# Helium compressor for a cryopump

**Who needs it**
- Users of vacuum chambers pumped by a cryopump. The pump's cold head needs clean high-pressure helium in a closed loop.
- Many of these sites have no cooling water, so the compressor must be air-cooled. It must roll into place.

**Volume and maker**
- 300 machines a year.
- We cut, fold, machine, weld, braze, coat and wire. Regular suppliers cast, mould, press, extrude, spin, wind and make circuit boards.

**Gas**
- At least 1.0 g/s, returning at about 70 psig and supplied at about 260 psig. Static charge: 200 psig.
- No oil may reach the cold head.
- Cold head and hoses are rated at 24 bar. Pressure relief must start below that, with at most 10% overpressure.

**Site**
- Room at 18 to 35 °C, indoors, running without a break.
- Racks stand close on both sides, so air may pass only at front and rear.
- At most 800 wide, 1,150 deep and 700 mm high, hoses and cables apart.
- At most 120 kg.

**Must connect to**
- Two hoses with half-inch self-sealing female couplings, 1-20 UNEF. They are tightened by spanner, and each hangs with 3 kg.
- A quarter-inch 45° flare charging hose, 7/16-20 UNF.
- A 230 V, 60 Hz single-phase outlet, NEMA L6-20; at most 12 A running.
- The cold head's 115 V two-phase motor.

**Use and service**
- It must survive a stopped cold head. After a fault trip it restarts only by hand.
- Gas-cleaning consumables last 8,000 hours and are changed without losing the charge.
- Touch protection IP20.

**Design reasoning**

## What the gas demands

The pressure ratio is (260 + 14.7)/(70 + 14.7) = 3.24. Helium compressed dry from 35 °C would reach 308 K × 3.24^0.4 = 493 K, or 220 °C. The compression therefore needs oil as a coolant, and that oil must then be taken out again.

A rolling piston with a 63 bore, 53 roller and 34 height sweeps 31 cm³. At 3,450 rpm that is 107 L/min. Return gas weighs about 0.94 kg/m³, so 72% filling gives 1.2 g/s.

| Choice | Taken | Rejected, and why |
|---|---|---|
| Compression | Oil-injected hermetic capsule | Dry piston: 220 °C discharge |
| Cooler's place | At the front, ahead of the capsule | Behind it: about 0.6 kW from the shell would warm the cooler's air by 3 K |
| Oil circulation | Pressure difference through jets | Oil pump: another drive, though 13 bar is already there |
| Adsorber joints | Self-sealing couplings | Plain unions: opening them vents 9 L at 200 psig, about 120 L of free helium |
| Cabinet | Folded sheets on a base channel | Frame of 25 x 25 x 2 tube: 7.9 m adds 11 kg, leaving about 3 kg under the limit |

## Cold air first

Air enters the front grille, crosses the cooler and fan, washes the capsule and leaves at the rear. At an estimated 550 m³/h, 2.1 kW warms it by 12 K.

The cooler has 150 fins of 96 x 300 mm, about 7.9 m² in all. Gas takes the front row of tubes and oil the other three, where twisted tapes stir it. In a room at 38 °C the oil should leave at about 45 °C, against a trip at 60 °C.

End plates and baffles reach to 2 mm behind the grille, so that little warm air is drawn in again. The 300 mm fan turns in a 308 mm opening.

## Getting the oil out again

Most oil falls into the capsule's sump. With 13 bar across it, a 0.75 mm jet returns about 0.9 L/min from the cooler (0.44 mm² × 0.62 × 55 m/s).

The mist goes through an upright glass-fibre element, 64 mm across and 198 long. At 0.41 L/s the gas leaves its surface at only 10 mm/s. Caught oil returns to suction through a dip tube and a 0.4 mm jet. Once that oil is gone, the jet passes up to 0.2 g/s of helium (0.126 mm² × 1.7 g/s per mm²).

Vapour is left to 1.56 L of carbon, where the gas stays for nearly 4 s. A check valve in the return line lies ahead of bypass and unloader, so gas that has missed the carbon cannot flow back to the cold head.

## A capsule that rocks

Three rubber grommets carry the capsule. Their sleeves stop its feet after 1 mm sideways, and their washers after 0.5 mm of lift. Its five copper lines have loops or long bends, because a short stiff line would take that motion as strain. I estimate 48 MPa at most in them for 1 g sideways. Copper softened by brazing yields at about 60 MPa, so fatigue at the brazed ends is still to be worked out.

The loops must also keep clear of the fan's 21.7 Hz and the crank's 57.5 Hz. Acetal bars clamp five lines behind the front panel and four under the wire tray.

## Pressure that can't run away

Bypass and safety valve use the same type of poppet, whose rubber disc closes on a land of 4.7 to 5.3 mm, about 19.6 mm² at its mean.

- Bypass: 31 N / 19.6 mm² = 15.8 bar, or 229 psi, against a working difference of 190 psi. It opens if the cold head stops.
- Safety valve: 45 N / 19.6 mm² = 23.0 bar. Full bore needs 1.2 mm of lift at 5.2 N/mm, which makes 26 bar.

A normally open solenoid valve equalises both sides at power-off, so that the motor doesn't start against pressure.

Away from their openings, the two carbon-steel vessels are loaded most in the head's knuckle: 2.4 MPa × 98 × 1.37 / (2 × 2) = 81 MPa at 24 bar. The shell has 67 MPa. DC01 may yield at 140 MPa; openings and welds must be calculated before release.

## Spanners at the front, mains at the back

A 4 mm key plate behind the front panel holds both couplings by their hexagons. Spanner torque therefore goes into the panel and not into the brazed lines.

The electrical box hangs behind the rear panel, above the air outlet. Button, cover interlock, low-pressure switch and two thermostats are in series with a relay that holds itself. A trip stays locked out until the button is switched off and on or mains power returns. The thermostats and the pressure switch must also be reset by hand.

## How the pieces are made

At 300 a year, most shapes come from sheet, bar and tube without tools of their own.

| Pieces | Material | Process and what it asks |
|---|---|---|
| Cover, panels, box, shroud, base | Steel DC01, 1.5 mm; base 2.5 | Cut, folded, powder coated; cover and panels nest with 0.5 mm a side |
| Cooler end plates | Steel DC01 | Cut, collars drawn, folded |
| Fin packs | Aluminium 3003, 0.2 mm | Fin press |
| Shell fins | Aluminium 3003, 1 mm | Ring cut, collar drawn |
| Hairpins, lines | Copper | Bent; hairpins expanded from 9.53 to 10 mm in the fins |
| Tank, adsorber | Steel S235 tube, DC01 heads | Sawn, spun, welded |
| Separator | Stainless 304 | Sawn, turned, drilled, welded |
| Manifold, jet blocks | Brass C360 | Sawn bar, drilled and tapped; galleries straight |
| Coupling bodies | Stainless 304 | Turned from bar |
| Poppets, sleeves, valve seats | Brass C360 | Turned from bar |
| Line clamps | Acetal | Sawn, grooved, drilled |

Bought: capsule, fan and motor, castors, gauges, solenoid valve, switches, strainers, check valve, filter element, carbon, rail devices, glands and fasteners.

## Order of assembly

1. Weld and equip the base; bolt on the castors.
2. Lace the cooler, expand its tubes, braze the bends, add the shroud and bolt it down.
3. Glue the fins on the capsule. Weld and proof the vessels. Bolt all down except the adsorber.
4. Braze the capsule's lines under nitrogen, then screw in the jets, which brazing could block. Braze the manifold's lines on the bench and lower it in.
5. Fit valves, adsorber and supply line, then the front panel over the fittings.
6. Fit the rear panel with its wired box, then tray, harnesses and fan.
7. Test earth and insulation, leak test, add oil, evacuate and charge. Connect the earth leads of lid and cover, test these too and close both, then run.

## Against the brief

| Target | Verdict |
|---|---|
| 300 a year | Not shown: the processes suit it, but working hours and the die for 45,000 fins a year are to be costed |
| 1.0 g/s at 70/260 psig | To be tested; 1.2 g/s estimated, but only about 1.0 after the drain jet, which must become smaller |
| 200 psig static charge | Fits: (2.7 L × 70 + 6.3 L × 260) / 9 L = 203 psig, hoses and cold head apart |
| No oil to the cold head | To be tested |
| Relief below 24 bar, 10% over | To be tested; 22.5 and 26.1 bar with a 39 N spring, against 24 and 26.4; see below |
| 18 to 35 °C, continuous | To be tested; cooler sized for 38 °C |
| Air at front and rear only | Met: cover and base have no air openings |
| 800 x 1,150 x 700 mm | Met: about 720 x 1,045 x 616 over swung brake pedals, breaker handle and hanger lug |
| 120 kg | To be weighed; see below |
| Roll into place | Four castors of 60 kg; an uneven floor can put 106 / 2 = 53 kg on each of two, and more if the centre of mass lies off the middle, which I must still locate |
| Hoses, charging hose, outlet | Threads and plug match: 1-20 UNEF, 7/16-20 UNF, L6-20P; poppet reach and gasket to be tried with the buyer's hoses |
| Spanner and 3 kg hose | Key plate takes the spanner, but its spot welds are to be sized for the hose maker's torque; sag to be tested |
| 12 A | To be tested; 10 A estimated |
| Cold head's motor | To be tested; 115 V, second phase through resistor and capacitor |
| Stopped cold head, restart by hand | Bypass to be tested. Restart by hand missed: a lockout is provided, but the capsule's own overload protector lies outside the lockout and resets itself. A hand-reset current relay must open the series if the capsule's current stops while the contactor is closed; it needs a starting delay and room in the box |
| 8,000 hours | To be tested; 10,000 estimated for the carbon |
| Change without losing gas | Met for the adsorber, whose couplings seal both ends, if the new one comes filled with helium; missed for the separator's element, which is welded in. Question to the buyer: may it stay for the machine's life, or must the separator come out on three more self-sealing couplings? |
| IP20 | Grilles pass 9.5 mm at most; whole machine to be probed |

Weak spots, all still open:

- **Mass.** My budget was 90 kg. The pieces add up to 103 kg, and wiring and oil to 3 kg more.
- **Safety valve.** If gas acts only on the 4.7 mm bore, it opens near 26 bar. Taking out both shims lowers that by less than 2 bar. Each valve must prove its setting on the bench. Its spring must press with 39 N at the same rate: on the bore that gives 22.5 bar, and 26.1 at full lift. On the mean land it would open at 19.9 bar, nearer to the bypass, and on the full 5.3 mm at 17.7, below the supply's 17.9; shims must then raise it to 22.5 bar.
- **Drain line.** Its modes lie on both sides of the crank's speed, by my estimate at least 15% away, so any new route must be worked out again. If it rings on the first machine, its loop must change.
- **Hanger lug.** It is no lifting eye; the machine is lifted under its base. As its eye invites a hook, two more box spacers must replace it.

The model that follows still has the 45 N spring and the lug, and lacks the current relay. I won't release it until these three and the drain jet are changed, the missing sums are done and the buyer has answered on the separator.

design.py (build123d, millimetres) builds the pieces and their assembly, and ends with product, the parts list, where each made piece names the folder of its shop programs. Part 1 of 6:

FILE: design.py
"""Air-cooled helium compressor for a cryopump: 230 V, 2.1 kW, 1.2 g/s from 70 to 260 psig."""

import math

from build123d import *


UP, DOWN, FRONT, REAR, LEFT, RIGHT = (0, 0, 1), (0, 0, -1), (0, -1, 0), (0, 1, 0), (-1, 0, 0), (1, 0, 0)
BOTH = (-1, 1)

# Cabinet
WIDTH, DEPTH, HEIGHT = 610, 876, 483
SKIN_Z = 100  # lower edge of cover and panels
SHEET, BRACKET_T, BASE_T, PLAY = 1.5, 2, 2.5, 0.2
FOLD_PLAY = 0.5  # a side, where folded and coated sheets nest
TOP = SKIN_Z + HEIGHT
BASE_Z = SKIN_Z + SHEET
DECK = BASE_Z + BASE_T
PANEL_W, PANEL_H = WIDTH - 2 * (SHEET + FOLD_PLAY), HEIGHT - SHEET
PANEL_Z = SKIN_Z + PANEL_H / 2
PANEL_SIDE, PANEL_LIP = 40, 22  # flanges
PANEL_SCREW_X, PANEL_SCREW_Y = (-200, 0, 200), 14
BASE_W, BASE_L, BASE_SIDE = PANEL_W - 2 * (SHEET + FOLD_PLAY), DEPTH - 7, 62
STIFFENER_Y = (465, 640)
STIFFENER_W, STIFFENER_H, STIFFENER_BRIM, STIFFENER_L = 44, 24, 16, 580
COVER_SCREW_Y, COVER_SCREW_Z = 29, 151
COVER_SLOT_L, PANEL_SIDE_HOLE = 9, 8  # they take up the bends' tolerance
WINDOW_W, WINDOW_H, SILL_Z = 538, 322, 140
REAR_WINDOW_H = 165
AIR_Z, REAR_AIR_Z = SILL_Z + WINDOW_H / 2, SILL_Z + REAR_WINDOW_H / 2
MESH_LONG, MESH_SHORT, MESH_STRAND, MESH_T = 30.5, 12.4, 2, 1
MESH_LAP_X, MESH_LAP_Z = 23, 11  # behind the panel

# Controls on the front panel
ROW_Z = 516
ACCESS_X, VALVE_X, BUTTON_X, RETURN_X, SUPPLY_X = -268, -220, 75, 143, 215
GAUGE_X = (-129, -21)  # low, high
GLAND_X, GLAND_Z = (RETURN_X + SUPPLY_X) / 2, 472
ACCESS_HOLE, VALVE_HOLE, GAUGE_HOLE, COUPLING_HOLE, GLAND_HOLE = 11.5, 14.5, 63, 26, 12.3
BUTTON_HOLE, KEYWAY_W, KEYWAY_L = 22.5, 3.2, 13  # IEC 60947-5-1
GLAND_ROOM, CABLE_NOTCH = 22, 34  # notches for the gland's nut and cable
KEY_PLATE_T, KEY_PLATE_H, KEY_PLATE_CORNER, KEY_PLAY = 4, 46, 6, 0.5
GAUGE_D, GAUGE_BEZEL, GAUGE_BACK, GAUGE_STEM, GAUGE_STUD, GAUGE_CLAMP = 62, 68, 26, 47, 22, 31
GAUGE_SWEEP, GAUGE_PSI, PANE_Z, PANE_T = 270, 500, 1.5, 1.5
DIAL_Z, DIAL_T, DIAL_SCREWS = -2, 1, [(s * 7, -10) for s in BOTH]
DIAL_SCREW_L, DIAL_PILLAR_D, DIAL_THREAD = 4, 5, 5
STATIC_PSI, RETURN_PSI, SUPPLY_PSI = 200, 70, 260  # the low side holds 2.7 L, the high side 6.3 L
BYPASS_PSI = (40, 270)  # return and supply, with no cold head on the lines
BUTTON_TRAVEL, BUTTON_NUT_Z = 4, -2
TAG_W, TAG_L, TAG_T, TAG_TOP, TAG_CORNER, TAG_TURN = 56, 114, 0.5, 10, 9, -78
TAG_HOLE, EYELET_HOLE, EYELET_RIM, EYELET_DOME = 6.4, 6, 11, 0.6
STRING_D, STRING_R, STRING_END_R, STRING_L = 1.2, 11.4, 3.5, 46
STRING_Y, STRING_LEAN, STRING_SWAY = -12, 22, 6

# Castors
CASTOR_X, CASTOR_Y, CASTOR_TRAIL = 266, 44, 30
CASTOR_STEM, CASTOR_WASHER_T = 25, 2
CASTOR_PAD_W, CASTOR_PAD_L, CASTOR_PAD_T = 60, 80, 4
CASTOR_Z = BASE_Z - CASTOR_PAD_T
WHEEL_D, WHEEL_W, FORK_GAP, FORK_T = 76, 27, 33, 2.5
AXLE_Z = WHEEL_D / 2 - CASTOR_Z
PEDAL_PIVOT = (38, -11)
CASTOR_TURNS = (-111, -60, -90, -90)

# Tubes: outside diameter, wall, bend radius
HALF_INCH, THREE_EIGHTHS, QUARTER, CAPILLARY = (12.7, 0.9, 26), (9.53, 0.8, 20), (6.35, 0.8, 13), (3.18, 0.7, 10)
BRAZE_PLAY, SOCKET, SHORT_SOCKET = 0.1, 10, 8
PASSAGE = {HALF_INCH: 9.5, THREE_EIGHTHS: 8, QUARTER: 5, CAPILLARY: 2.5}  # drilled under a tube's socket
RUN_X, LOW_RUN_X, INNER_RUN_X = -288, -284, -270  # the cooler's four lines run inside the left wall
LINE_Z, FEED_Z = 470, 300  # heights of the level runs
FEED_Y, KNEE_Y, RAMP_Y = 500, 520, 420  # where lines rise or fall
SLANT_Y, SLANT_X = 150, 40  # the small lines cut across from one clamp to the other
# Loops let the capsule move: 1 g sideways puts under 50 MPa in its five lines, and none rings within 15 % of the fan's or the crank's speed
DISCHARGE_LOOP_Y, DISCHARGE_LOOP_Z, COOLED_OIL_DROP_Y = 300, 250, 250
OIL_LOOP_X, OIL_LOOP_Y, OIL_LOOP_Z = -250, (280, 350), 400
DRAIN_LOOP_X, DRAIN_LOOP_Y, DRAIN_LOOP_Z = (-150, -20), 620, (240, 430)
SUCTION_LOOP_Y, SUCTION_LOOP_Z = (620, 520), (130, 400)

# Threads: major diameter, pitch; classes 2A and 2B, 6g and 6H
UNEF_1, UNF_7_16, G_1_4 = (25.4, 1.27), (11.11, 1.27), (13.16, 1.337)
M2, M4, M5, M14, M8_FINE, M14_FINE, M20_FINE = (2, 0.4), (4, 0.7), (5, 0.8), (14, 1.5), (8, 1), (14, 1), (20, 1)
DRILL_POINT, LEAD_IN, EDGE, CHAMFER = 140, 0.3, 0.3, 0.5

# Cooler and fan
# Gas takes the front row; oil, at 0.95 L/min, takes the other three against the air, swirled by twisted tapes.
# It is sized to cool them from 90 to 39 C and from 83 to 45 C in a room at 38 C.
COIL_STOCK, COIL_TUBE, COIL_BORE = (9.53, 0.6), 10, 8.86  # the tube as it is laced, and as it is expanded
BELL_D, BELL_CONE, PLATE_COLLAR = 10.7, 1, 1.5
TUBE_PITCH, ROW_PITCH, ROW_TUBES, COIL_ROWS = 36, 24, 8, 4
FIN_Y, FIN_H, FIN_T, FIN_PITCH, PACK_FINS, PACKS = 30, 300, 0.2, 3.2, 30, 5
FIN_D, PACK_L = COIL_ROWS * ROW_PITCH, PACK_FINS * FIN_PITCH
COIL_X, COIL_Y = PACKS * PACK_L / 2, FIN_Y + FIN_D / 2
TUBE_ROWS = [[((n - (COIL_ROWS - 1) / 2) * ROW_PITCH, (k - (ROW_TUBES - 1) / 2 + (-1) ** n / 4) * TUBE_PITCH) for k in range(ROW_TUBES)] for n in range(COIL_ROWS)]
GAS_ROW, COOL_OIL_ROW, WARM_OIL_ROW, HOT_OIL_ROW = TUBE_ROWS
COIL_TUBES = [tube for row in TUBE_ROWS for tube in row]
CROSSOVERS = [(HOT_OIL_ROW[-1], WARM_OIL_ROW[-1]), (WARM_OIL_ROW[0], COOL_OIL_ROW[0])]
CROSSOVER_PITCH = math.hypot(ROW_PITCH, TUBE_PITCH / 2)
COLLAR_BORE = COIL_TUBE - 0.05  # of fins and end plates
BELL_X = COIL_X + SHEET + PLATE_COLLAR + BELL_CONE  # floor of the brazing sockets
BEND_LEG, HAIRPIN_NECK = 15, 8
HAIRPIN_LEG = SHORT_SOCKET + 2 * BELL_X + HAIRPIN_NECK
TAPE_W, TAPE_T, TAPE_L, TAPE_TURNS = 8.8, 0.3, 2 * COIL_X, 12
PLATE_Y, PLATE_H, PLATE_FOOT, PLATE_FOOT_Y = 26, 372, 30, (104, 176)
DUCT_Y, DUCT_W, BAFFLE_Y = 4.5, WINDOW_W + 1, 52  # end plates and baffles reach the grille, so that no warm air is drawn in again
BAFFLE_SCREWS = [(k * 200, 42) for k in (-1, 0, 1)]
COOLER_BOLTS = [(COIL_X + 19, y) for y in (134, 162)]
SHROUD_Y, SHROUD_W, SHROUD_H, SHROUD_EAR, SHROUD_EAR_H = 182, 2 * (COIL_X - PLAY), 340, 28, 320
SHROUD_TOP = AIR_Z + SHROUD_H / 2
SHROUD_SCREWS = [(s * (COIL_X + 17), k * 140) for s in BOTH for k in BOTH]
FAN_D, FAN_GAP, FAN_BLADES, FAN_PITCH = 300, 4, 5, 25
FAN_SHAFT_END, FAN_FLAT, FAN_SCREW_Z, FAN_SCREW_L, FAN_BLADE_Z = 79, 4, 72, 8, 54
MOTOR_Y, MOTOR_D, MOTOR_PCD, MOTOR_LUG, MOTOR_SHAFT = 242, 115, 132, 3, 10
STRAP_W, STRAP_H, STRAP_BRIM, MOTOR_HOLE = 334, 140, 26, MOTOR_D + 4
STRAP_WINDOW_W, STRAP_WINDOW_H, STRAP_WINDOW_R, STRAP_WINDOW_X = 78, 100, 8, 113
STRAP_SCREWS = [(s * (STRAP_W / 2 + 15), k * 50) for s in BOTH for k in BOTH]
GUARD_W, GUARD_H, GUARD_SLOT_L, GUARD_SLOT_W, GUARD_BAR, GUARD_RIB = 324, 55.5, 40, 8, 3.5, 4
GUARD_COLUMNS, GUARD_ROWS, GUARD_SIDE_ROWS = 7, 27, 4
FAN_CAP_Y, FAN_CAP_Z, FAN_CAP_D, FAN_CAP_H, CAPACITOR_HOLE = 470, 550, 25, 55, 8.5
LEAD_D, LEAD_L, LEAD_PITCH = 2.6, 40, 8
MOTOR_OUTLET_D, MOTOR_OUTLET_H, MOTOR_OUTLET_Z = 12, 4, -25

# Capsule: a bought rolling piston compressor of 31 cm3; heights from its foot
MOUNT_D, MOUNT_H, MOUNT_R, CAPSULE_FOOT_T = 40, 30, 100, 3
MOUNT_NECK, MOUNT_LIP_D, MOUNT_LIP_H, MOUNT_BORE, MOUNT_LIFT = 20, 28, 6.5, 14, 0.5
MOUNT_SLEEVE_D, MOUNT_SLEEVE_L = 12, MOUNT_H + CAPSULE_FOOT_T + MOUNT_LIP_H + MOUNT_LIFT
MOUNT_GRIP, MOUNT_WASHER_D, MOUNT_BOLT_L = 6, 30, 60
CAPSULE_X, CAPSULE_Y, CAPSULE_Z = -90, 440, DECK + MOUNT_H
SHELL_R, SHELL_WALL, SHELL_H = 70, 3.5, 315
SHELL_IN = SHELL_R - SHELL_WALL
BORE, ROLLER_D, PUMP_H, PUMP_Z, JOURNAL, ECCENTRIC_D = 63, 53, 34, 55, 20, 36
THROW, END_PLAY = (BORE - ROLLER_D) / 2, 0.04
CRANK_RPM, FAN_RPM = 3450, 1300
PORT_Z, SUMP_Z, DISCHARGE_Z = PUMP_Z + PUMP_H / 2, 26, 345
OIL_STUB, SUCTION_STUB, DISCHARGE_STUB = 92, 122, 62  # mouths, from the axis
VANE_ANGLE, VANE_L, VANE_T = -25, 24, 4
VANE_TIP = ROLLER_D / 2 - THROW
VANE_SPRING_L = SHELL_IN - 0.2 - VANE_TIP - VANE_L
FLANGE_T, PUMP_BOLT_R, PUMP_BOLT_ANGLES = 10, 42, (70, 150, 240, 305)
REED_X, REED_PORT_Y, REED_ROOT_Y, REED_Z, REED_LIFT = 28, -10, 16, PUMP_Z + PUMP_H + FLANGE_T, 4
STATOR_Z, STATOR_H, ROTOR_R, SLOTS, SLOT_R = 150, 100, 34.5, 24, 45
TERMINALS_X, TERMINAL_PINS, EARTH_TAG = 18, [(-8, 0), (1, 6), (1, -6)], (6, -14)  # common, run, start
TERMINAL_PIN_D, TERMINAL_PIN_H = 3.2, 8
TERMINAL_BOX_R, TERMINAL_BOX_L, TERMINAL_BOX_H, TERMINAL_BOX_T, TERMINAL_BOX_CORNER, TERMINAL_GLAND_Z = 22, 44, 32, 2, 5, 16
OIL_FILL, OIL_FILL_D, OIL_FILL_Z = (-8, 33), 22, SHELL_H + 14
SHELL_FINS, SHELL_FIN_D, SHELL_FIN_PITCH = 10, 220, 13
SHELL_FIN_R, SHELL_FIN_T, SHELL_FIN_BEND, SHELL_FIN_COLLAR = SHELL_R + PLAY, 1, 3, SHELL_FIN_PITCH - 1
SUCTION_X, SUCTION_L, INJECTION_L = 13, 60, 44  # the suction socket and the far ends of both jet blocks, from their stubs' ends
BLOCK_W, BLOCK_H, BLOCK_TOP = 22, 32, 20
JET_CAVITY, JET_INLET, JET_WALL = 32, 20, 9  # from the plug's face to the jet's seat and to the strainer's socket; the wall that the jet screws into
STRAINER_L, STRAINER_NECK = 60, 4
ORIFICE_HEX, ORIFICE_HEAD, ORIFICE_THREAD, ORIFICE_BORE = 7, 5, 7, 2
OIL_JET, DRAIN_JET, JET_L = 0.75, 0.4, 2

# Vessels
FOOT_W, FOOT_H, FOOT_BRIM, FOOT_HOLE, FOOT_BOLT = 104, 30, 27, 70, 70
SEPARATOR, TANK, ADSORBER = (-170, 710), (40, 710), (SUPPLY_X, 740)
VESSEL_R, VESSEL_WALL, CROWN_R, KNUCKLE_R, HEAD_H, HEAD_HOLE = 57.15, 2, 100, 18, 40, 44
KNUCKLE_ANGLE = math.degrees(math.acos((VESSEL_R - KNUCKLE_R) / (CROWN_R - KNUCKLE_R)))
HOLE_RIM, HEAD_SEAT = (HEAD_H - CROWN_R + math.sqrt(CROWN_R**2 - (d / 2) ** 2) for d in (HEAD_HOLE, FOOT_HOLE))
FOOT_TOP = DECK + FOOT_H
VESSEL_Z = FOOT_TOP + HEAD_SEAT  # lower girth seam
TANK_L, TANK_PORT_H, TANK_PORT_X = 200, 14, 11
BOSS_D, VESSEL_PLUG_H, SCREEN_HOLE, SCREEN_PITCH, SCREEN_RINGS = 48, 3, 8, 14.5, 3
ADSORBER_L, ADSORBER_PORT, SCREEN_Z, PAD_T, GRAIN = 270, 22, 40, 10, 1.2
ADSORBER_PORTS, ADAPTER_HOLE = (ADSORBER_PORT, ADSORBER_L - ADSORBER_PORT), 17
BED_Z = SCREEN_Z + SHEET + PAD_T
SEPARATOR_R, SEPARATOR_L, SEPARATOR_BASE, SEPARATOR_LID, SPIGOT = 50.8, 270, 19, 12, 3
SEPARATOR_TOP = FOOT_TOP + SEPARATOR_BASE + SEPARATOR_L + SEPARATOR_LID
SEPARATOR_INLET_Z, WELL_D, WELL_DEPTH, SAFETY_Y = 10, 14, 16.5, 28
DIP_Y, DIP_SOCKET, DIP_BORE = -40, 5, 4.5
CORE_D, ELEMENT_D, ELEMENT_Z, ELEMENT_L = 25, 64, 54, 198  # ring and cap squeeze the element by 2 and seal its ends
CORE_L, CORE_HOLE, CORE_PITCH = ELEMENT_Z + ELEMENT_L - SEPARATOR_BASE, 6, 20
CORE_HOLES = [(CORE_L - k * CORE_PITCH, (RIGHT, REAR)[k % 2]) for k in range(1, round(ELEMENT_L / CORE_PITCH))]
DIP_L = SEPARATOR_L - SPIGOT
TANK_DIP_GAP = 5
TANK_DIP_L = round(TANK_L + 2 * (HOLE_RIM - SPIGOT) + DIP_SOCKET - TANK_DIP_GAP)

# Manifold: the low gallery lies on its middle line; places from its middle
MANIFOLD_Y, MANIFOLD_W, MANIFOLD_L, MANIFOLD_H = 366, 64, 132, 38
STAND_W, STAND_H, STAND_BRIM, STAND_BOLT = 66, 55, 24, 47
MANIFOLD_Z = DECK + STAND_H
HIGH_X, HIGH_Z, LOW_Z, GALLERY_D, GALLERY_L = -19, 12, 18, 10, 124
BYPASS_Y, UNLOADER_Y, UNLOADER_JET = -31, 14, 2.5
MANIFOLD_SCREWS, SCREW_THREAD = [(16, s * 53) for s in BOTH], 11.5
PORTS = {
    "return": (0, -34, HALF_INCH), "low gauge": (0, -19, CAPILLARY), "charge": (0, -4, QUARTER), "tank": (0, 32, HALF_INCH),
    "high gauge": (HIGH_X, -38, CAPILLARY), "separator": (HIGH_X, 22, THREE_EIGHTHS), "adsorber": (HIGH_X, 52, HALF_INCH),
}
CAVITY, CAVITY_D, PLUG_L, PORT_THREAD, RING_T = 38, 12, 12, 13, 1.5  # valve cavity, M14 x 1.5, from its mouth to the seat
SEAT_BORE, SEAT_LAND, SEAT_LIP, SEAT_D, SEAT_H = 4.7, 0.3, 1, 10, 2
SEAT_HOLE, SEAT_PRESS, SEAT_SPIGOT = 7, 0.04, 5.5
RELIEF_POPPET_L, RELIEF_HEX, RELIEF_LIFT, UNLOADER_LIFT = 12, 10.5, 2, 1.5
RELIEF_NOSE_D, RELIEF_NOSE_L, RELIEF_STEM_D, VENT_D, VENT_Z = 10, 7, 6.5, 4.5, 3
RELIEF_SPRING_L = CAVITY + RING_T - PLUG_L - RELIEF_POPPET_L
SHIMS, SHIM_T, SHIM_D, SHIM_BORE = 2, 0.3, 10, 7  # both valves are set on the bench: each adds 10 psi to the bypass and 12 to the safety valve
BYPASS_SPRING_L = RELIEF_SPRING_L - SHIMS * SHIM_T
SEAT_DISC_D, SEAT_DISC_T, SEAT_SINK, DISC_LIP_D = 8.5, 1.5, 0.2, 7.5
SAFETY_HEX_L, SAFETY_NECK, SAFETY_SEAT = 9, 26, 32
BONNET_THREAD, BONNET_BORE, BONNET_ROOF, BONNET_TOP = 19, 10.5, 37, 41
SAFETY_SPRING_L = BONNET_ROOF - RELIEF_POPPET_L - SHIMS * SHIM_T
THERMOSTAT_H, GAS_THERMOSTAT_Y, OIL_THERMOSTAT_Y = 18, 265, 310
CHECK_VALVE_Y, CHECK_VALVE_L, CHECK_SEAT, CHECK_DISC_T, CHECK_LIFT, CHECK_SPRING_L = 160, 90, 40, 1, 4, 18

# Half-inch self-sealing couplings, 1-20 UNEF; along the axis from the male half's shoulder
NOSE_Z, NOSE_THREAD_Z, GASKET_Z, GASKET_T, GASKET_SQUEEZE = 20, 18, 17.5, 1.5, 0.3
GASKET_LIP_D, THROAT_D, NUT_HEX, PANEL_NUT_H, WASHER_D = 16.4, 12, 30.16, 5, 36
GASKET_D, GASKET_BORE, UNDERCUT_D, UNDERCUT_W = 17.8, 12.5, 18, 1.7
BODY_HEX, BODY_HEX_L, TAIL_L, CHAMBER_D, COLLAR_HEX, PILOT_L = 28.58, 8, 20, 16, 22, 1
ADAPTER_HEX, ADAPTER_MOUTH, ADAPTER_SHOULDER, ADAPTER_END, ADAPTER_BORE = 25.4, 11, 25, 37, 8
POPPET_TIP, POPPET_LIFT, THROAT_Z, SEAT_ANGLE = GASKET_Z + GASKET_T, 4, 14, 20
SEAT_SLOPE = math.tan(math.radians(SEAT_ANGLE))
POPPET_SEAL, SLEEVE_SEAL, STEM_SEAL = (9, 2, 9.3), (12.5, 2, 12.8), (6, 1.5, 6.2)  # O-rings: bore, cord, root of the groove
POPPET_STROKE = POPPET_LIFT + 1  # coupled poppets float, so that the nut closes on the gasket
POPPET_SQUARE, POPPET_GUIDE, POPPET_TAIL, BLADE_T, BLADE_Z = 12, 5, 9, 3, -8
POPPET_WAIST_D, POPPET_HEAD_D, POPPET_LIP_D, POPPET_PIN_D = 7, 13.5, THROAT_D - PLAY, 5
POPPET_HEAD_Z, SEAL_GROOVE, POPPET_LIP_Z, POPPET_PIN_Z = 10, 2.6, 15.5, 16.5
POPPET_STOP_Z = round(THROAT_Z - (POPPET_HEAD_D - THROAT_D) / 2 / SEAT_SLOPE, 2)  # where the head lands on the cone
COUPLED = 38  # from a male half's shoulder to its female half's
COLLAR_Z, COLLAR_T, COLLAR_D = COUPLED - NOSE_Z, 3, 23.8
UNION_Z, UNION_BACK, UNION_DEPTH = COLLAR_Z - COLLAR_T, 3, 13.5  # such a nut is home 1.5 short of the panel nut
# The female half, coupled and from its own shoulder. Its sleeve seals on the gasket with three turns of the nut engaged;
# only then does the sleeve leave the stem's head, and the head push the male poppet open.
SLEEVE_Z, SLEEVE_NOSE, SLEEVE_STROKE = 5, COUPLED - POPPET_TIP + GASKET_SQUEEZE, POPPET_LIFT + 0.5
SLEEVE_D, SLEEVE_BORE, SLEEVE_GROOVE_Z, SLEEVE_LEAD_IN = CHAMBER_D - 0.1, 8, 7, 1.5
WEB_Z, WEB_ROOM, WEB_HOLE, WEB_HOLES, WEB_PCD = -12.5, 14, 3, 6, 9.5
PIN_D, PIN_THREAD, PIN_TIP = 5.5, 7, COUPLED - POPPET_TIP + POPPET_LIFT
PIN_HEAD_D, PIN_HEAD_T, PIN_GROOVE, PIN_LAND, PIN_SLOT = 9.2, 1.5, 2, 0.6, 1

# Springs: outside diameter, wire, free length, active coils
BYPASS_SPRING, SAFETY_SPRING, POPPET_SPRING = (10, 1.2, 22, 6), (10, 1.4, 33, 10), (12, 1.2, 30, 5)
POPPET_SPRING_L = TAIL_L + RING_T

# Service valve; along the axis from the panel's back
VALVE_NECK, VALVE_SEAT, VALVE_SIDE, VALVE_BACK, VALVE_HEX, VALVE_TURNS, SIDE_SOCKET = 14, 36, 30, 52, 19, 3, 5
PACKING_Z, PACKING_D, PACKING_L, PACKING_WASHER_T = 8, 10, 6, 1
VALVE_BORE, VALVE_PORT, VALVE_THREAD_Z, STEM_THREAD_Z = 3, 4, -10, -7
NEEDLE_D, NEEDLE_TIP_D, NEEDLE_CONE, NEEDLE_Z = 5, 1, 4, -27
VALVE_NUT_H, PACKING_NUT_DEPTH, PACKING_NUT_TOP = 3.5, 7, 2.5
KNOB_D, KNOB_H, KNOB_Z, KNOB_EDGE, KNOB_DISH, KNOB_DISH_DEPTH, VALVE_NUT_HEX = 34, 17, 22.5, 2.5, 22, 1, 17.46
KNOB_HUB_D, KNOB_HUB_L, KNOB_SCREW, KNOB_SCREW_L = 18, 8.5, 4.5, 6
STEM_D, STEM_END, STEM_FLAT, STEM_FLAT_L = 6, 33, 2.5, 9
ACCESS_HEX, ACCESS_BACK, ACCESS_SOCKET = 16, 11, 6
FLARE_L, FLARE_TIP_D, FLARE_BORE, FLARE_NOSE = 12.7, 5.6, 4.8, 2.7  # SAE J513, quarter inch
FLARE_Z, ACCESS_NUT_HEX = SHEET + PANEL_NUT_H + FLARE_L, 14.29
FLARE_THREAD_Z = FLARE_Z - FLARE_NOSE

# Gauge clamps and unions
GAUGE_CLAMP_W, GAUGE_CLAMP_SPAN, GAUGE_CLAMP_HOLE, GAUGE_RING_T = 30, 70, 21, 1
NIPPLE_D, NIPPLE_L, NIPPLE_COLLAR_D, NIPPLE_COLLAR_L = 6.5, 16, 11, 4
GAUGE_SPIGOT_D, GAUGE_SPIGOT_L, NIPPLE_RECESS = 5, 2, 5.5  # G1/4 B, EN 837-1
GAUGE_NUT_HEX, GAUGE_NUT_BACK, GAUGE_NUT_MOUTH, GAUGE_NUT_THREAD = 17, 3, 11, 12.5

# Line clamps and wire tray
CLAMP_Y, CLAMP_L, CLAMP_W, CLAMP_T, CLAMP_NIP = 100, 464, 16, 15, 0.25
TRAY_X, TRAY_W, TRAY_H, TRAY_Y, TRAY_Z = 76, 98, 35, CLAMP_Y - 12, ROW_Z + CLAMP_T
TRAY_L = DEPTH - SHEET - TRAY_Y
TRAY_SCREW_X = 90
CLAMP_SCREW_X = (-175, TRAY_SCREW_X, 180)
TRAY_CLAMP_X, TRAY_CLAMP_Y, TRAY_CLAMP_L, TRAY_CLAMP_SCREW = 82, 359, 106, 45
TRAY_CLAMP_SCREWS = [(TRAY_CLAMP_X, TRAY_CLAMP_Y + s * TRAY_CLAMP_SCREW) for s in BOTH]
BUSHING_X, BUSHING_Z, BUSHING_D, BUSHING_BORE, BUSHING_LIP = (52, 100), 554, 32, 27, 1.5  # mains, 24 V
BUSHINGS = [(x, BUSHING_Z) for x in BUSHING_X]
INTERLOCK_Y, INTERLOCK_Z, INTERLOCK_L, INTERLOCK_T, INTERLOCK_SCREW, INTERLOCK_SET = 790, 555, 30, 10, 11, 4

# Electrical box on the rear panel
BOX_X, BOX_W, BOX_D = -18, 320, 72
BOX_Z, BOX_H = 450, 258
LUG_X, LUG_W, LUG_T, LUG_TOP, LUG_CORNER, LUG_EYE, LUG_EYE_Z = -22, 32, 3, 616, 6, 10, 605
LUG_L = 185
BOX_Y = DEPTH + LUG_T
BOX_IN = BOX_Y + SHEET
# What the box holds, as x and z
BOX_SCREWS = [(BOX_X + s * (BOX_W / 2 - 14), BOX_Z + k * (BOX_H / 2 - 14)) for s in BOTH for k in BOTH]
LUG_SCREWS = [(LUG_X, 445), (LUG_X, 562)]
LID_LIP, LID_SCREW_Y, LID_SCREW_Z = 20, BOX_D - 9, 90
LID_WINDOW_H, LID_VENTS, LID_VENT_PITCH, LID_VENT_L, LID_VENT_W, LID_VENT_Z = 46, 12, 20, 20, 2.5, 104
LAMP_WINDOW, LAMP_WINDOW_W, LAMP_WINDOW_H, LAMP_WINDOW_R, LAMP_PANE_LAP, LAMP_PANE_T = (100, 519), 56, 24, 3, 8, 2
RAIL_X, RAIL_Z, RAIL_L, MODULE, TERMINAL_W, END_STOP_W = -50, 500, 250, 17.8, 6.2, 6
RAIL_T, DEVICE_LIFT, END_STOP_SCREW_L, EARTH_RING_T = 1, 2, 20, 1
RAIL_STUDS = [(RAIL_X + s * (RAIL_L / 2 - 6), RAIL_Z) for s in BOTH]
TERMINALS = ("AUX1", "AUX2", "PE2", "F1", "F2", "START", "T1", "T2", "PE1")
RAIL_ROW = [END_STOP_W, *[2 * MODULE] * 3, *[MODULE] * 3, *[TERMINAL_W] * len(TERMINALS), END_STOP_W]
RAIL_AT = [RAIL_X - sum(RAIL_ROW) / 2 + sum(RAIL_ROW[:k]) + w / 2 for k, w in enumerate(RAIL_ROW)]
BREAKER_X, CONTACTOR_X, START_RELAY_X, METER_X, *FUSE_X = (x for x, w in zip(RAIL_AT, RAIL_ROW) if w >= MODULE)
TERMINAL_X, END_STOP_X = ([x for x, w in zip(RAIL_AT, RAIL_ROW) if w == width] for width in (TERMINAL_W, END_STOP_W))
FUSE_TERMINALS, EARTH_TERMINALS = ("F1", "F2"), ("PE1", "PE2")
PLAIN_TERMINALS = [name for name in TERMINALS if name not in FUSE_TERMINALS + EARTH_TERMINALS]
# Mouths of the clamps: from the rail's middle, and over the device's back. A terminal has a low and a high clamp at each end
DEVICE_CLAMP, COIL_CLAMP, FUSE_CLAMP, LOW_CLAMP, HIGH_CLAMP = (42.5, 30), (42.5, 10), (28, 18), (32.5, 18), (20, 38)
ENTRY_W, ENTRY_H, ENTRY_DEPTH, COIL_PITCH, RELAY_CLAMPS = 5, 8, 8, 8, 3
HANDLE_PIVOT, HANDLE_SWING = 70, 60
TRANSFORMER, TRANSFORMER_D, TRANSFORMER_H = (13, 378), 95, 46
BOARD_W, BOARD_T, BOARD_CORNER, BOARD_MARGIN, BOARD_HOLE, STANDOFF_D, STANDOFF_H = 60, 1.6, 2, 5, 3.2, 4.2, 8
CONTROL_BOARD, CONTROL_L = (106, 496), 74
DRIVE_BOARD, DRIVE_L = (CONTROL_BOARD[0], 400), 110
# Plug-in terminals, from the middle of their board, seen on its parts
CONTROL_PORTS = {
    "gas": (15, 30), "oil": (5, 30), "pressure": (-5, 30), "interlock": (-15, 30),
    "button": (19.5, 14), "coil": (23, 2), "24 V": (23, -10), "run out": (-14, -28),
}
DRIVE_PORTS = {"run in": (-14, 46), "cold head": (8, 46), "115 V": (20, 30)}
BOX_FLOOR = BOX_Z - BOX_H / 2
# On the box's floor, as x and y
MAINS, RUN_CAP, START_CAP = (-153, 922), (-112, 910), (-62, 910)
MAINS_HOLE, CAPACITOR_D, CAPACITOR_HEIGHTS = 20.5, 45, (94, 84)
CAPACITOR_TABS = (-12, -5, 5, 12)  # two to a pole

# Earth studs
CORD_EARTH, RAIL_EARTH, LID_EARTH, REAR_EARTH = (-164, 375), (-150, 440), (100, 375), (50, 375)  # x and z
FLOOR_EARTH, BASE_EARTHS = (100, 930), [(REAR_EARTH[0], 800), (282, 230)]  # x and y
FRONT_EARTH, COVER_EARTH = (22, 200), (130, 240)  # y and z, on the right

# Wires and cables, across but for the cold head cable
CORD, CAPSULE_CABLE, HEAD_CABLE, FAN_CABLE, LIGHT_CABLE, POWER_WIRE, SLEEVED_PAIR = 10, 9.6, 6.5, 6.5, 5.7, 3.7, 4.4
LOOM_D, POWER_TRUNK, SIGNAL_TRUNK, SIGNAL_BRANCH = 11.6, 15.3, 7.4, 5.7

# The wires' ways
LANES = POWER_LANE, HEAD_LANE, SIGNAL_LANE = 47, 65, BUSHING_X[1]  # in the tray: 230 V, 115 V, 24 V
TIE_PITCH, TIE_BRIDGES, TIE_SLOT_W, TIE_SLOT_L = 95, (22, 8, 8), 3, 9  # a bridge is wider than what lies on it
TIE_SLOT_X = sorted({x + s * (bridge + TIE_SLOT_W) / 2 for x, bridge in zip(LANES, TIE_BRIDGES) for s in BOTH})
TRAY_TIES = [790 - k * TIE_PITCH for k in range(8)]
DROP_LEAD = 42  # from a tie to the middle of the grommet beside it
DROPS = {
    "earth": (POWER_LANE, TRAY_TIES[0] + DROP_LEAD), "capsule": (POWER_LANE, TRAY_TIES[2] - DROP_LEAD), "unloader": (POWER_LANE, TRAY_TIES[1] - DROP_LEAD),
    "fan": (POWER_LANE, TRAY_TIES[5] - DROP_LEAD), "cold head": (HEAD_LANE, TRAY_TIES[6] - DROP_LEAD),
    "pressure": (SIGNAL_LANE, TRAY_TIES[3] - DROP_LEAD), "thermostats": (SIGNAL_LANE, TRAY_TIES[6] - DROP_LEAD),
}
GROMMET_L, GROMMET_W, GROMMET_LIP, GROMMET_RIM = 50, 20, 2.5, 1.5
WALL_GROMMET_HOLE, WALL_GROMMET_LIP, WALL_GROMMET_Y, WALL_GROMMET_Z = 14, 2, (445, 735), 550
TIE_MOUNT_L, TIE_MOUNT_W, TIE_MOUNT_H, TIE_EYE_L, TIE_EYE_H, TIE_EYE_Z = 7.93, 4.75, 4.6, 5.2, 2, 1  # for a hole of 5/16 x 3/16 inch
LOOM_Z, LINK_Z, COIL_LEAD_Z, AISLE_X = RAIL_EARTH[1], 558, 568, 68  # in the box: under and over the rail, and between rail and boards
UNDER_DEVICES, UNDER_TERMINALS, OVER_TERMINALS = 444, 456, 544  # heights at which the links turn
SENSOR_X, SENSOR_Y, SENSOR_PITCH = -215, 165, 110  # the thermostats' wires go across the shroud's top and down its back

# Tabs and sockets of the bought units
TAB_W, SMALL_TAB_W, TAB_T, TAB_H, TAB_ROOT, TAB_PITCH = 6.3, 4.8, 0.8, 9, 2, 10
SWITCH_L, SWITCH_TAB_PITCH, THERMOSTAT_WAYS = 42, 16, (RIGHT, UP)
BUTTON_BLOCKS, BUTTON_CLAMP = (-10, 0), (19, -42)  # contact, lamp
COIL_PLUG_W, COIL_PLUG_H, COIL_PLUG_CORNER, COIL_BLADE_R, COIL_GLAND_D, COIL_GLAND_L = 28, 25, 3, 9, 18, 20
COIL_SOCKET_R, COIL_SOCKET_H, COIL_SOCKET_Z, COIL_SCREW_L, COIL_SCREW_THREAD = 21, 12, CAVITY + RING_T + 29, 30, 7
M3, M16_GLAND = (3, 0.5), (16, 1.5)

HEAD_PLUG, HEAD_PLUG_D, HEAD_PLUG_L = (-250, 354), 27, 44  # lies on the cover
MAINS_PLUG, MAINS_PLUG_D, MAINS_PLUG_L = (-60, 1010), 40, 70  # lies on the floor
CORD_COIL, CORD_COIL_R = (0, 1060), 150  # 2.4 m of cord

# Standard fasteners, by their thread
LOCKNUT = {3: (5.5, 2.4, 4), 4: (7, 3.2, 5), 5: (8, 4.7, 6.2), 8: (13, 6.8, 9.2), 10: (16, 8.4, 11.4)}  # across flats, height of the hexagon, height
PAN_HEAD = {3: (5.6, 2.4), 4: (8, 3.1), 5: (9.5, 3.7)}  # diameter, height
HEX_HEAD = {6: (10, 4), 8: (13, 5.3)}  # across flats, height
CLINCH = {4: (5.4, 7.9, 2), 5: (6.4, 8.7, 2), 6: (8.7, 11, 4)}  # shank, body, height
CLEAR = {3: 3.4, 4: 4.5, 5: 5.5, 6: 6.6, 8: 9, 10: 11}


# Places


def at(x, y, z, axis=UP, across=None):
    """A place whose z points along axis and whose x points along across."""
    return Location(Plane((x, y, z), x_dir=across or (REAR if axis[0] else RIGHT), z_dir=axis))


def polar(r, angle):
    return r * math.cos(math.radians(angle)), r * math.sin(math.radians(angle))


def along(places, z):
    """The same places, moved z along their own axes."""
    return [place * Pos(0, 0, z) for place in places]


def about(centre, spots):
    return [(centre[0] + u, centre[1] + v) for u, v in spots]


def point(place, x=0, y=0, z=0):
    return tuple((place * Pos(x, y, z)).position)


def board_holes(length):
    return [(s * (BOARD_W / 2 - BOARD_MARGIN), k * (length / 2 - BOARD_MARGIN)) for s in BOTH for k in BOTH]


BOARD_POSTS = about(CONTROL_BOARD, board_holes(CONTROL_L)) + about(DRIVE_BOARD, board_holes(DRIVE_L))
MOUNT_SPOTS = [polar(MOUNT_R, 90 + 120 * k) for k in range(3)]
MOUNTS = about((CAPSULE_X, CAPSULE_Y), MOUNT_SPOTS)
CASTORS = [(s * CASTOR_X, y) for s in BOTH for y in (CASTOR_Y, DEPTH - CASTOR_Y)]
PANEL_SCREWS = [(x, y) for y in (PANEL_SCREW_Y, DEPTH - PANEL_SCREW_Y) for x in PANEL_SCREW_X]
DECK_BOLTS = [
    *[(s * x, y) for s in BOTH for x, y in COOLER_BOLTS],
    *[(RETURN_X + s * STAND_BOLT, MANIFOLD_Y) for s in BOTH],
    *[(x + s * FOOT_BOLT, y) for x, y in (SEPARATOR, TANK, ADSORBER) for s in BOTH],
]
MOTOR_BOLTS = [polar(MOTOR_PCD / 2, 45 + 90 * k) for k in range(4)]
PUMP_BOLTS = [polar(PUMP_BOLT_R, a) for a in PUMP_BOLT_ANGLES]
CAPSULE_AT = Pos(CAPSULE_X, CAPSULE_Y, CAPSULE_Z)
PUMP_AT = CAPSULE_AT * Rot(0, 0, VANE_ANGLE)
SUCTION_AT = CAPSULE_AT * Pos(SUCTION_STUB, 0, PORT_Z)
DRAIN_AT = SUCTION_AT * Pos(SUCTION_L - JET_INLET, 0, BLOCK_TOP + STRAINER_NECK)
INJECTION_AT = CAPSULE_AT * at(-OIL_STUB, 0, PORT_Z, FRONT, LEFT)
OIL_STRAINER_AT = INJECTION_AT * Pos(INJECTION_L - JET_INLET, 0, BLOCK_TOP + STRAINER_NECK)
OIL_FILL_MOUTH = Pos(*OIL_FILL, OIL_FILL_Z)
CHECK_VALVE_AT = at(RETURN_X, CHECK_VALVE_Y, ROW_Z, REAR)  # ahead of bypass and unloader, so that no oily gas goes back to the cold head
MANIFOLD_AT = Pos(RETURN_X, MANIFOLD_Y, MANIFOLD_Z)
TANK_PORT_AT = Pos(*TANK, VESSEL_Z + TANK_L + HOLE_RIM)
GAUGES = [at(x, 0, ROW_Z, FRONT) for x in GAUGE_X]
VALVE_AT, ACCESS_AT = (at(x, SHEET, ROW_Z, FRONT) for x in (VALVE_X, ACCESS_X))
PANEL_HALVES = [at(x, SHEET, ROW_Z, FRONT) for x in (RETURN_X, SUPPLY_X)]
ADSORBER_HALVES = [at(ADSORBER[0], ADSORBER[1] - VESSEL_R - ADAPTER_SHOULDER, VESSEL_Z + z, FRONT) for z in ADSORBER_PORTS]
FEMALE_HALVES = [half * at(0, 0, COUPLED, DOWN) for half in ADSORBER_HALVES]
BASE_AT, REAR_PANEL_AT, SHROUD_AT = Pos(0, DEPTH / 2, BASE_Z), at(0, DEPTH, PANEL_Z, FRONT), at(0, SHROUD_Y, AIR_Z, FRONT)
BOX_AT, TRAY_AT = at(BOX_X, BOX_Y, BOX_Z, REAR), Pos(TRAY_X, TRAY_Y + TRAY_L / 2, TRAY_Z)
FAN_CAP_AT = at(TRAY_X - TRAY_W / 2, FAN_CAP_Y, FAN_CAP_Z, LEFT, UP)
WALL_GROMMETS = {name: at(TRAY_X + s * (TRAY_W / 2 - SHEET), y, WALL_GROMMET_Z, (s, 0, 0)) for name, s, y in zip(("capacitor", "interlock"), BOTH, WALL_GROMMET_Y)}
# Tie mounts, by their sheet: z points out of the sheet, and x along the wires
TIE_MOUNTS = {
    "Electrical box": {
        **{f"loom {n}": at(x, BOX_IN, LOOM_Z, REAR, RIGHT) for n, x in enumerate((-70, -36, 4), 1)},
        **{f"coil {n}": at(x, BOX_IN, COIL_LEAD_Z, REAR, LEFT) for n, x in enumerate((15, -75), 1)},
        "24 V": at(AISLE_X, BOX_IN, LOOM_Z, REAR, UP),
    },
    "Shroud": {
        **{f"top {k + 1}": at(35 - k * SENSOR_PITCH, SENSOR_Y, SHROUD_TOP, UP, LEFT) for k in range(3)},
        **{f"back {k + 1}": at(SENSOR_X, SHROUD_Y + SHEET, 400 - k * SENSOR_PITCH, REAR, DOWN) for k in range(2)},
        "head 1": at(130, 122, SHROUD_TOP, UP, (*polar(1, -30), 0)), "head 2": at(GLAND_X, 60, SHROUD_TOP, UP, FRONT),
    },
    "Rear panel": {f"rear {n}": at(REAR_EARTH[0], DEPTH - SHEET, z, FRONT, DOWN) for n, z in enumerate((460, 322, 123), 1)},
    "Base": {"front lead": at(BASE_W / 2 - BASE_T, 130, 145, LEFT, FRONT), "cover lead": at(BASE_EARTHS[1][0], 290, DECK, UP, REAR)},
}
# Where wires meet the bought units, in these units' own frames: z points along the wire
MOTOR_OUTLET = at(0, MOTOR_D / 2 + MOTOR_OUTLET_H, MOTOR_OUTLET_Z, REAR)
CAPSULE_TABS = {**{name: at(*pin, TERMINAL_PIN_H, UP, REAR) for name, pin in zip("CRS", TERMINAL_PINS)}, "PE": at(*EARTH_TAG, 0, UP, REAR)}
TERMINAL_GLAND = at(TERMINAL_BOX_L, 0, TERMINAL_GLAND_Z, RIGHT)
COIL_SOCKET, COIL_GLAND = at(COIL_SOCKET_R, 0, COIL_SOCKET_Z, RIGHT), at(COIL_PLUG_W / 2 + COIL_GLAND_L, 0, COIL_PLUG_H - COIL_GLAND_D / 2 - 1, RIGHT)
COIL_BLADES = [Rot(0, 0, angle) * Pos(COIL_BLADE_R, 0, 0) for angle in (90, 180, 270)]
SWITCH_TABS, THERMOSTAT_TABS = Pos(0, 0, SWITCH_L), at(THERMOSTAT_H, 0, 0, RIGHT, UP)

INTERLOCK_TABS = at(-INTERLOCK_L / 2, 0, INTERLOCK_T / 2, LEFT)


# Routes of the lines, corner to corner


def from_coil(tube, x=RUN_X):
    y, z = COIL_Y + tube[0], AIR_Z + tube[1]
    return [(-BELL_X, y, z), (x, y, z)]


def along_wall(tube, y):
    start, corner = from_coil(tube)
    return [start, corner, (RUN_X, y, corner[2])]


def from_left(end, x=RUN_X):
    return [(x, *end[1:]), end]


def over(start, z, end):
    """Up from one socket, across at height z, and down into the other."""
    return [start, (*start[:2], z), (*end[:2], z), end]


def looped(start, spots, heights, end):
    """Up from one socket, down at the first spot and up again at the second, and down into the other socket."""
    (first, second), (low, high) = spots, heights
    return over(start, LINE_Z, (*first, low)) + over((*second, low), high, end)


def port(name):
    return point(MANIFOLD_AT, *PORTS[name][:2], MANIFOLD_H - SOCKET)


def to_port(name):
    """Through the clamp under the wire tray, and down into the manifold."""
    x, y, z = port(name)
    return [(SLANT_X, y, ROW_Z), (x, y, ROW_Z), (x, y, z)]


def from_panel(start, name):
    return [start, (start[0], SLANT_Y, ROW_Z), *to_port(name)]


def in_adapter(half):
    return point(half, z=SOCKET - ADAPTER_END)


SEPARATOR_INLET = (SEPARATOR[0] - SEPARATOR_R + SOCKET, SEPARATOR[1], FOOT_TOP + SEPARATOR_INLET_Z)
FEED_END, SUPPLY_START = map(in_adapter, FEMALE_HALVES)
STRAINER_SOCKET = STRAINER_L - SHORT_SOCKET
SUMP_END, SUCTION_END = point(CAPSULE_AT, SOCKET - OIL_STUB, 0, SUMP_Z), point(SUCTION_AT, SUCTION_X, 0, BLOCK_TOP - SOCKET)
COOLED_OIL_END = point(OIL_STRAINER_AT, z=STRAINER_SOCKET)
DISCHARGE_ROUTE = [*along_wall(GAS_ROW[-1], DISCHARGE_LOOP_Y), *[(RUN_X, y, DISCHARGE_LOOP_Z) for y in (DISCHARGE_LOOP_Y, CAPSULE_Y)],
                   *from_left(point(CAPSULE_AT, SOCKET - DISCHARGE_STUB, 0, DISCHARGE_Z))]
COOLED_GAS_ROUTE = along_wall(GAS_ROW[0], KNEE_Y) + from_left(SEPARATOR_INLET, INNER_RUN_X)
HOT_OIL_ROUTE = [*from_coil(HOT_OIL_ROW[0], LOW_RUN_X), (INNER_RUN_X, OIL_LOOP_Y[0], AIR_Z + HOT_OIL_ROW[0][1]),
                 *[(OIL_LOOP_X, y, OIL_LOOP_Z) for y in OIL_LOOP_Y], *from_left(SUMP_END, OIL_LOOP_X)]
COOLED_OIL_ROUTE = [*along_wall(COOL_OIL_ROW[-1], COOLED_OIL_DROP_Y), (COOLED_OIL_END[0], COOLED_OIL_DROP_Y, COOLED_OIL_END[2]), COOLED_OIL_END]
DRAIN_ROUTE = looped((SEPARATOR[0], SEPARATOR[1] + DIP_Y, SEPARATOR_TOP - SHORT_SOCKET), [(x, DRAIN_LOOP_Y) for x in DRAIN_LOOP_X],
                     DRAIN_LOOP_Z, point(DRAIN_AT, z=STRAINER_SOCKET))
SUCTION_ROUTE = looped(point(TANK_PORT_AT, -TANK_PORT_X, 0, TANK_PORT_H - SOCKET), [(SUCTION_END[0], y) for y in SUCTION_LOOP_Y], SUCTION_LOOP_Z, SUCTION_END)
SEPARATOR_ROUTE = [(*SEPARATOR, SEPARATOR_TOP - SOCKET), (*SEPARATOR, ROW_Z), *to_port("separator")]
FEED_ROUTE = over(port("adsorber"), FEED_Z, (SUPPLY_X, FEED_Y, FEED_END[2])) + [FEED_END]
SUPPLY_ROUTE = [SUPPLY_START, (SUPPLY_X, KNEE_Y, SUPPLY_START[2]), (SUPPLY_X, RAMP_Y, ROW_Z), in_adapter(PANEL_HALVES[1])]
RETURN_ROUTE = [point(CHECK_VALVE_AT, z=CHECK_VALVE_L - SHORT_SOCKET), (*port("return")[:2], ROW_Z), port("return")]
RETURN_STUB_L = CHECK_VALVE_Y + SHORT_SOCKET - in_adapter(PANEL_HALVES[0])[1]
TANK_ROUTE = over(port("tank"), LINE_Z, point(TANK_PORT_AT, TANK_PORT_X, 0, TANK_PORT_H - SOCKET))
NIPPLE_SOCKET = SHORT_SOCKET - GAUGE_STEM - GAUGE_RING_T - NIPPLE_L
LOW_GAUGE_ROUTE = from_panel(point(GAUGES[0], z=NIPPLE_SOCKET), "low gauge")
HIGH_GAUGE_ROUTE = from_panel(point(GAUGES[1], z=NIPPLE_SOCKET), "high gauge")
CHARGE_ROUTE = from_panel(point(VALVE_AT, z=SHORT_SOCKET - VALVE_BACK), "charge")
ACCESS_ROUTE = [point(VALVE_AT, SIDE_SOCKET - VALVE_HEX / 2, 0, -VALVE_SIDE), point(ACCESS_AT, z=-VALVE_SIDE), point(ACCESS_AT, z=ACCESS_SOCKET - ACCESS_BACK)]


# Features: each works on the part that is being built


def turn(*profile, mode=Mode.ADD):
    """Revolves corners (radius, z) about z; a third number chamfers its corner."""
    with BuildSketch(Plane.XZ) as half:
        Polygon(*(corner[:2] for corner in profile), align=None)
        for r, z, size in (corner for corner in profile if len(corner) == 3):
            chamfer(half.vertices().sort_by_distance((r, z))[0], size)
    revolve(half.sketch, Axis.Z, mode=mode)


def rod(d, z0, z1, places=((0, 0),), mode=Mode.ADD):
    with Locations(*places), Locations((0, 0, (z0 + z1) / 2)):
        Cylinder(d / 2, abs(z1 - z0), mode=mode)


def bore(d, z0, z1, places=((0, 0),)):
    rod(d, z0, z1, places, Mode.SUBTRACT)


def drill_tip(d):
    return d / 2 / math.tan(math.radians(DRILL_POINT / 2))


def tap_drill(size):
    return round(size[0] - size[1] + 0.02, 1)


def socket_drill(size):
    """The stock drill that leaves a tube its brazing gap."""
    return round((size[0] + BRAZE_PLAY) * 20) / 20


def drilled(d, depth, mouths):
    """Holes that end in the drill's point. The z of a mouth points out of the metal."""
    bore(d, -depth, 0, mouths)
    with Locations(*along(mouths, -depth)):
        Cone(0, d / 2, drill_tip(d), align=(Align.CENTER, Align.CENTER, Align.MAX), mode=Mode.SUBTRACT)


def counterbored(d, depth, mouths):
    """Holes with a lead-in and a flat floor."""
    bore(d, -depth, 0, mouths)
    with Locations(*along(mouths, -LEAD_IN / 2)):
        Cone(d / 2, d / 2 + LEAD_IN, LEAD_IN, mode=Mode.SUBTRACT)


def tapped(size, depth, mouths):
    drilled(tap_drill(size), round(depth + 3 * size[1] + 0.3), mouths)
    counterbored(size[0], depth, mouths)


def relief(size):
    """Depth and width of the groove that a thread ends in."""
    return round(0.7 * size[1], 1), round(2 * size[1], 1)


def male_thread(size, shoulder, tip):
    """Corners of a thread, from its relief at the shoulder to its chamfered tip."""
    r, (deep, wide) = size[0] / 2, relief(size)
    start = shoulder + math.copysign(wide, tip - shoulder)
    return [(r - deep, shoulder), (r - deep, start), (r, start), (r, tip - math.copysign(deep, tip - shoulder)), (r - deep, tip)]


def female_thread(size, mouth, floor):
    """A thread that ends in a relief over a flat floor."""
    way = math.copysign(1, mouth - floor)
    counterbored(size[0], abs(mouth - floor), [at(0, 0, mouth, (0, 0, way))])
    bore(size[0] + 0.3, floor, floor + way * relief(size)[1])


def pierce(d, places):
    """Holes through sheet."""
    bore(d, -4, 4, places)


def block(width, length, z0, z1, places=((0, 0),), mode=Mode.ADD):
    with Locations(*places), Locations((0, 0, (z0 + z1) / 2)):
        Box(width, length, abs(z1 - z0), mode=mode)


def tabs(places, width=TAB_W, mode=Mode.ADD):
    """Blades for push-on terminals, DIN 46244; they stand along z and face x."""
    block(TAB_T, width, -TAB_ROOT, TAB_H, places, mode)


def tab_pair(place, width=TAB_W, pitch=TAB_PITCH):
    tabs([place * Pos(s * pitch / 2, 0, 0) for s in BOTH], width)


def entries(clamp, columns=(0,), ends=BOTH, width=ENTRY_W):
    """Pockets that lead wires along y into their clamps."""
    reach, level = clamp
    block(width, 2 * ENTRY_DEPTH, level - ENTRY_H / 2, level + ENTRY_H / 2, [(x, s * reach) for x in columns for s in ends], Mode.SUBTRACT)


def tie_mount_holes(sheet, place):
    """In the sheet that stands at this place."""
    block(TIE_MOUNT_L, TIE_MOUNT_W, -BASE_T, 0, [place.inverse() * mount for mount in TIE_MOUNTS[sheet].values()], Mode.SUBTRACT)


def flats(across, z0, z1, sides=6):
    """Trims a round to a hexagon or a square."""
    with BuildSketch(Plane.XY.offset(z0)) as scrap:
        Circle(across)
        RegularPolygon(across / 2, sides, major_radius=False, mode=Mode.SUBTRACT)
    extrude(scrap.sketch, z1 - z0, mode=Mode.SUBTRACT)


def hexagon(across, z0, z1):
    """A hexagon with chamfered corners; it is a part's first feature."""
    r, corner, edge = 0.49 * across, 0.59 * across, 0.05 * across
    turn((0, z0), (r, z0), (corner, z0 + edge), (corner, z1 - edge), (r, z1), (0, z1))
    flats(across, z0, z1)


def pan(width, length, t, flanges):
    """A sheet of these outside sizes on z = 0, with flanges {"+x": height or (height, from, to)} bent up at an inside radius of t."""
    x0, x1, y0, y1 = (s * (size / 2 - 2 * t * (side in flanges)) for s, size, side in ((-1, width, "-x"), (1, width, "+x"), (-1, length, "-y"), (1, length, "+y")))
    block(x1 - x0, y1 - y0, 0, t, [((x0 + x1) / 2, (y0 + y1) / 2)])
    sides = {"-x": (LEFT, -x0, REAR, y0, y1), "+x": (RIGHT, x1, REAR, y0, y1), "-y": (FRONT, -y0, RIGHT, x0, x1), "+y": (REAR, y1, RIGHT, x0, x1)}
    for side, size in flanges.items():
        out, edge, run, *span = sides[side]
        high, start, end = size if isinstance(size, tuple) else (size, *span)
        with BuildSketch(Plane(Vector(out) * edge + Vector(run) * start, x_dir=out, z_dir=Vector(out).cross(Vector(UP)))) as section:
            with BuildLine():
                CenterArc((0, 2 * t), 2 * t, -90, 90)
                Polyline((2 * t, 2 * t), (2 * t, high), (t, high), (t, 2 * t))
                CenterArc((0, 2 * t), t, -90, 90)
                Line((0, t), (0, 0))
            make_face()
        extrude(section.sketch, end - start, dir=run)
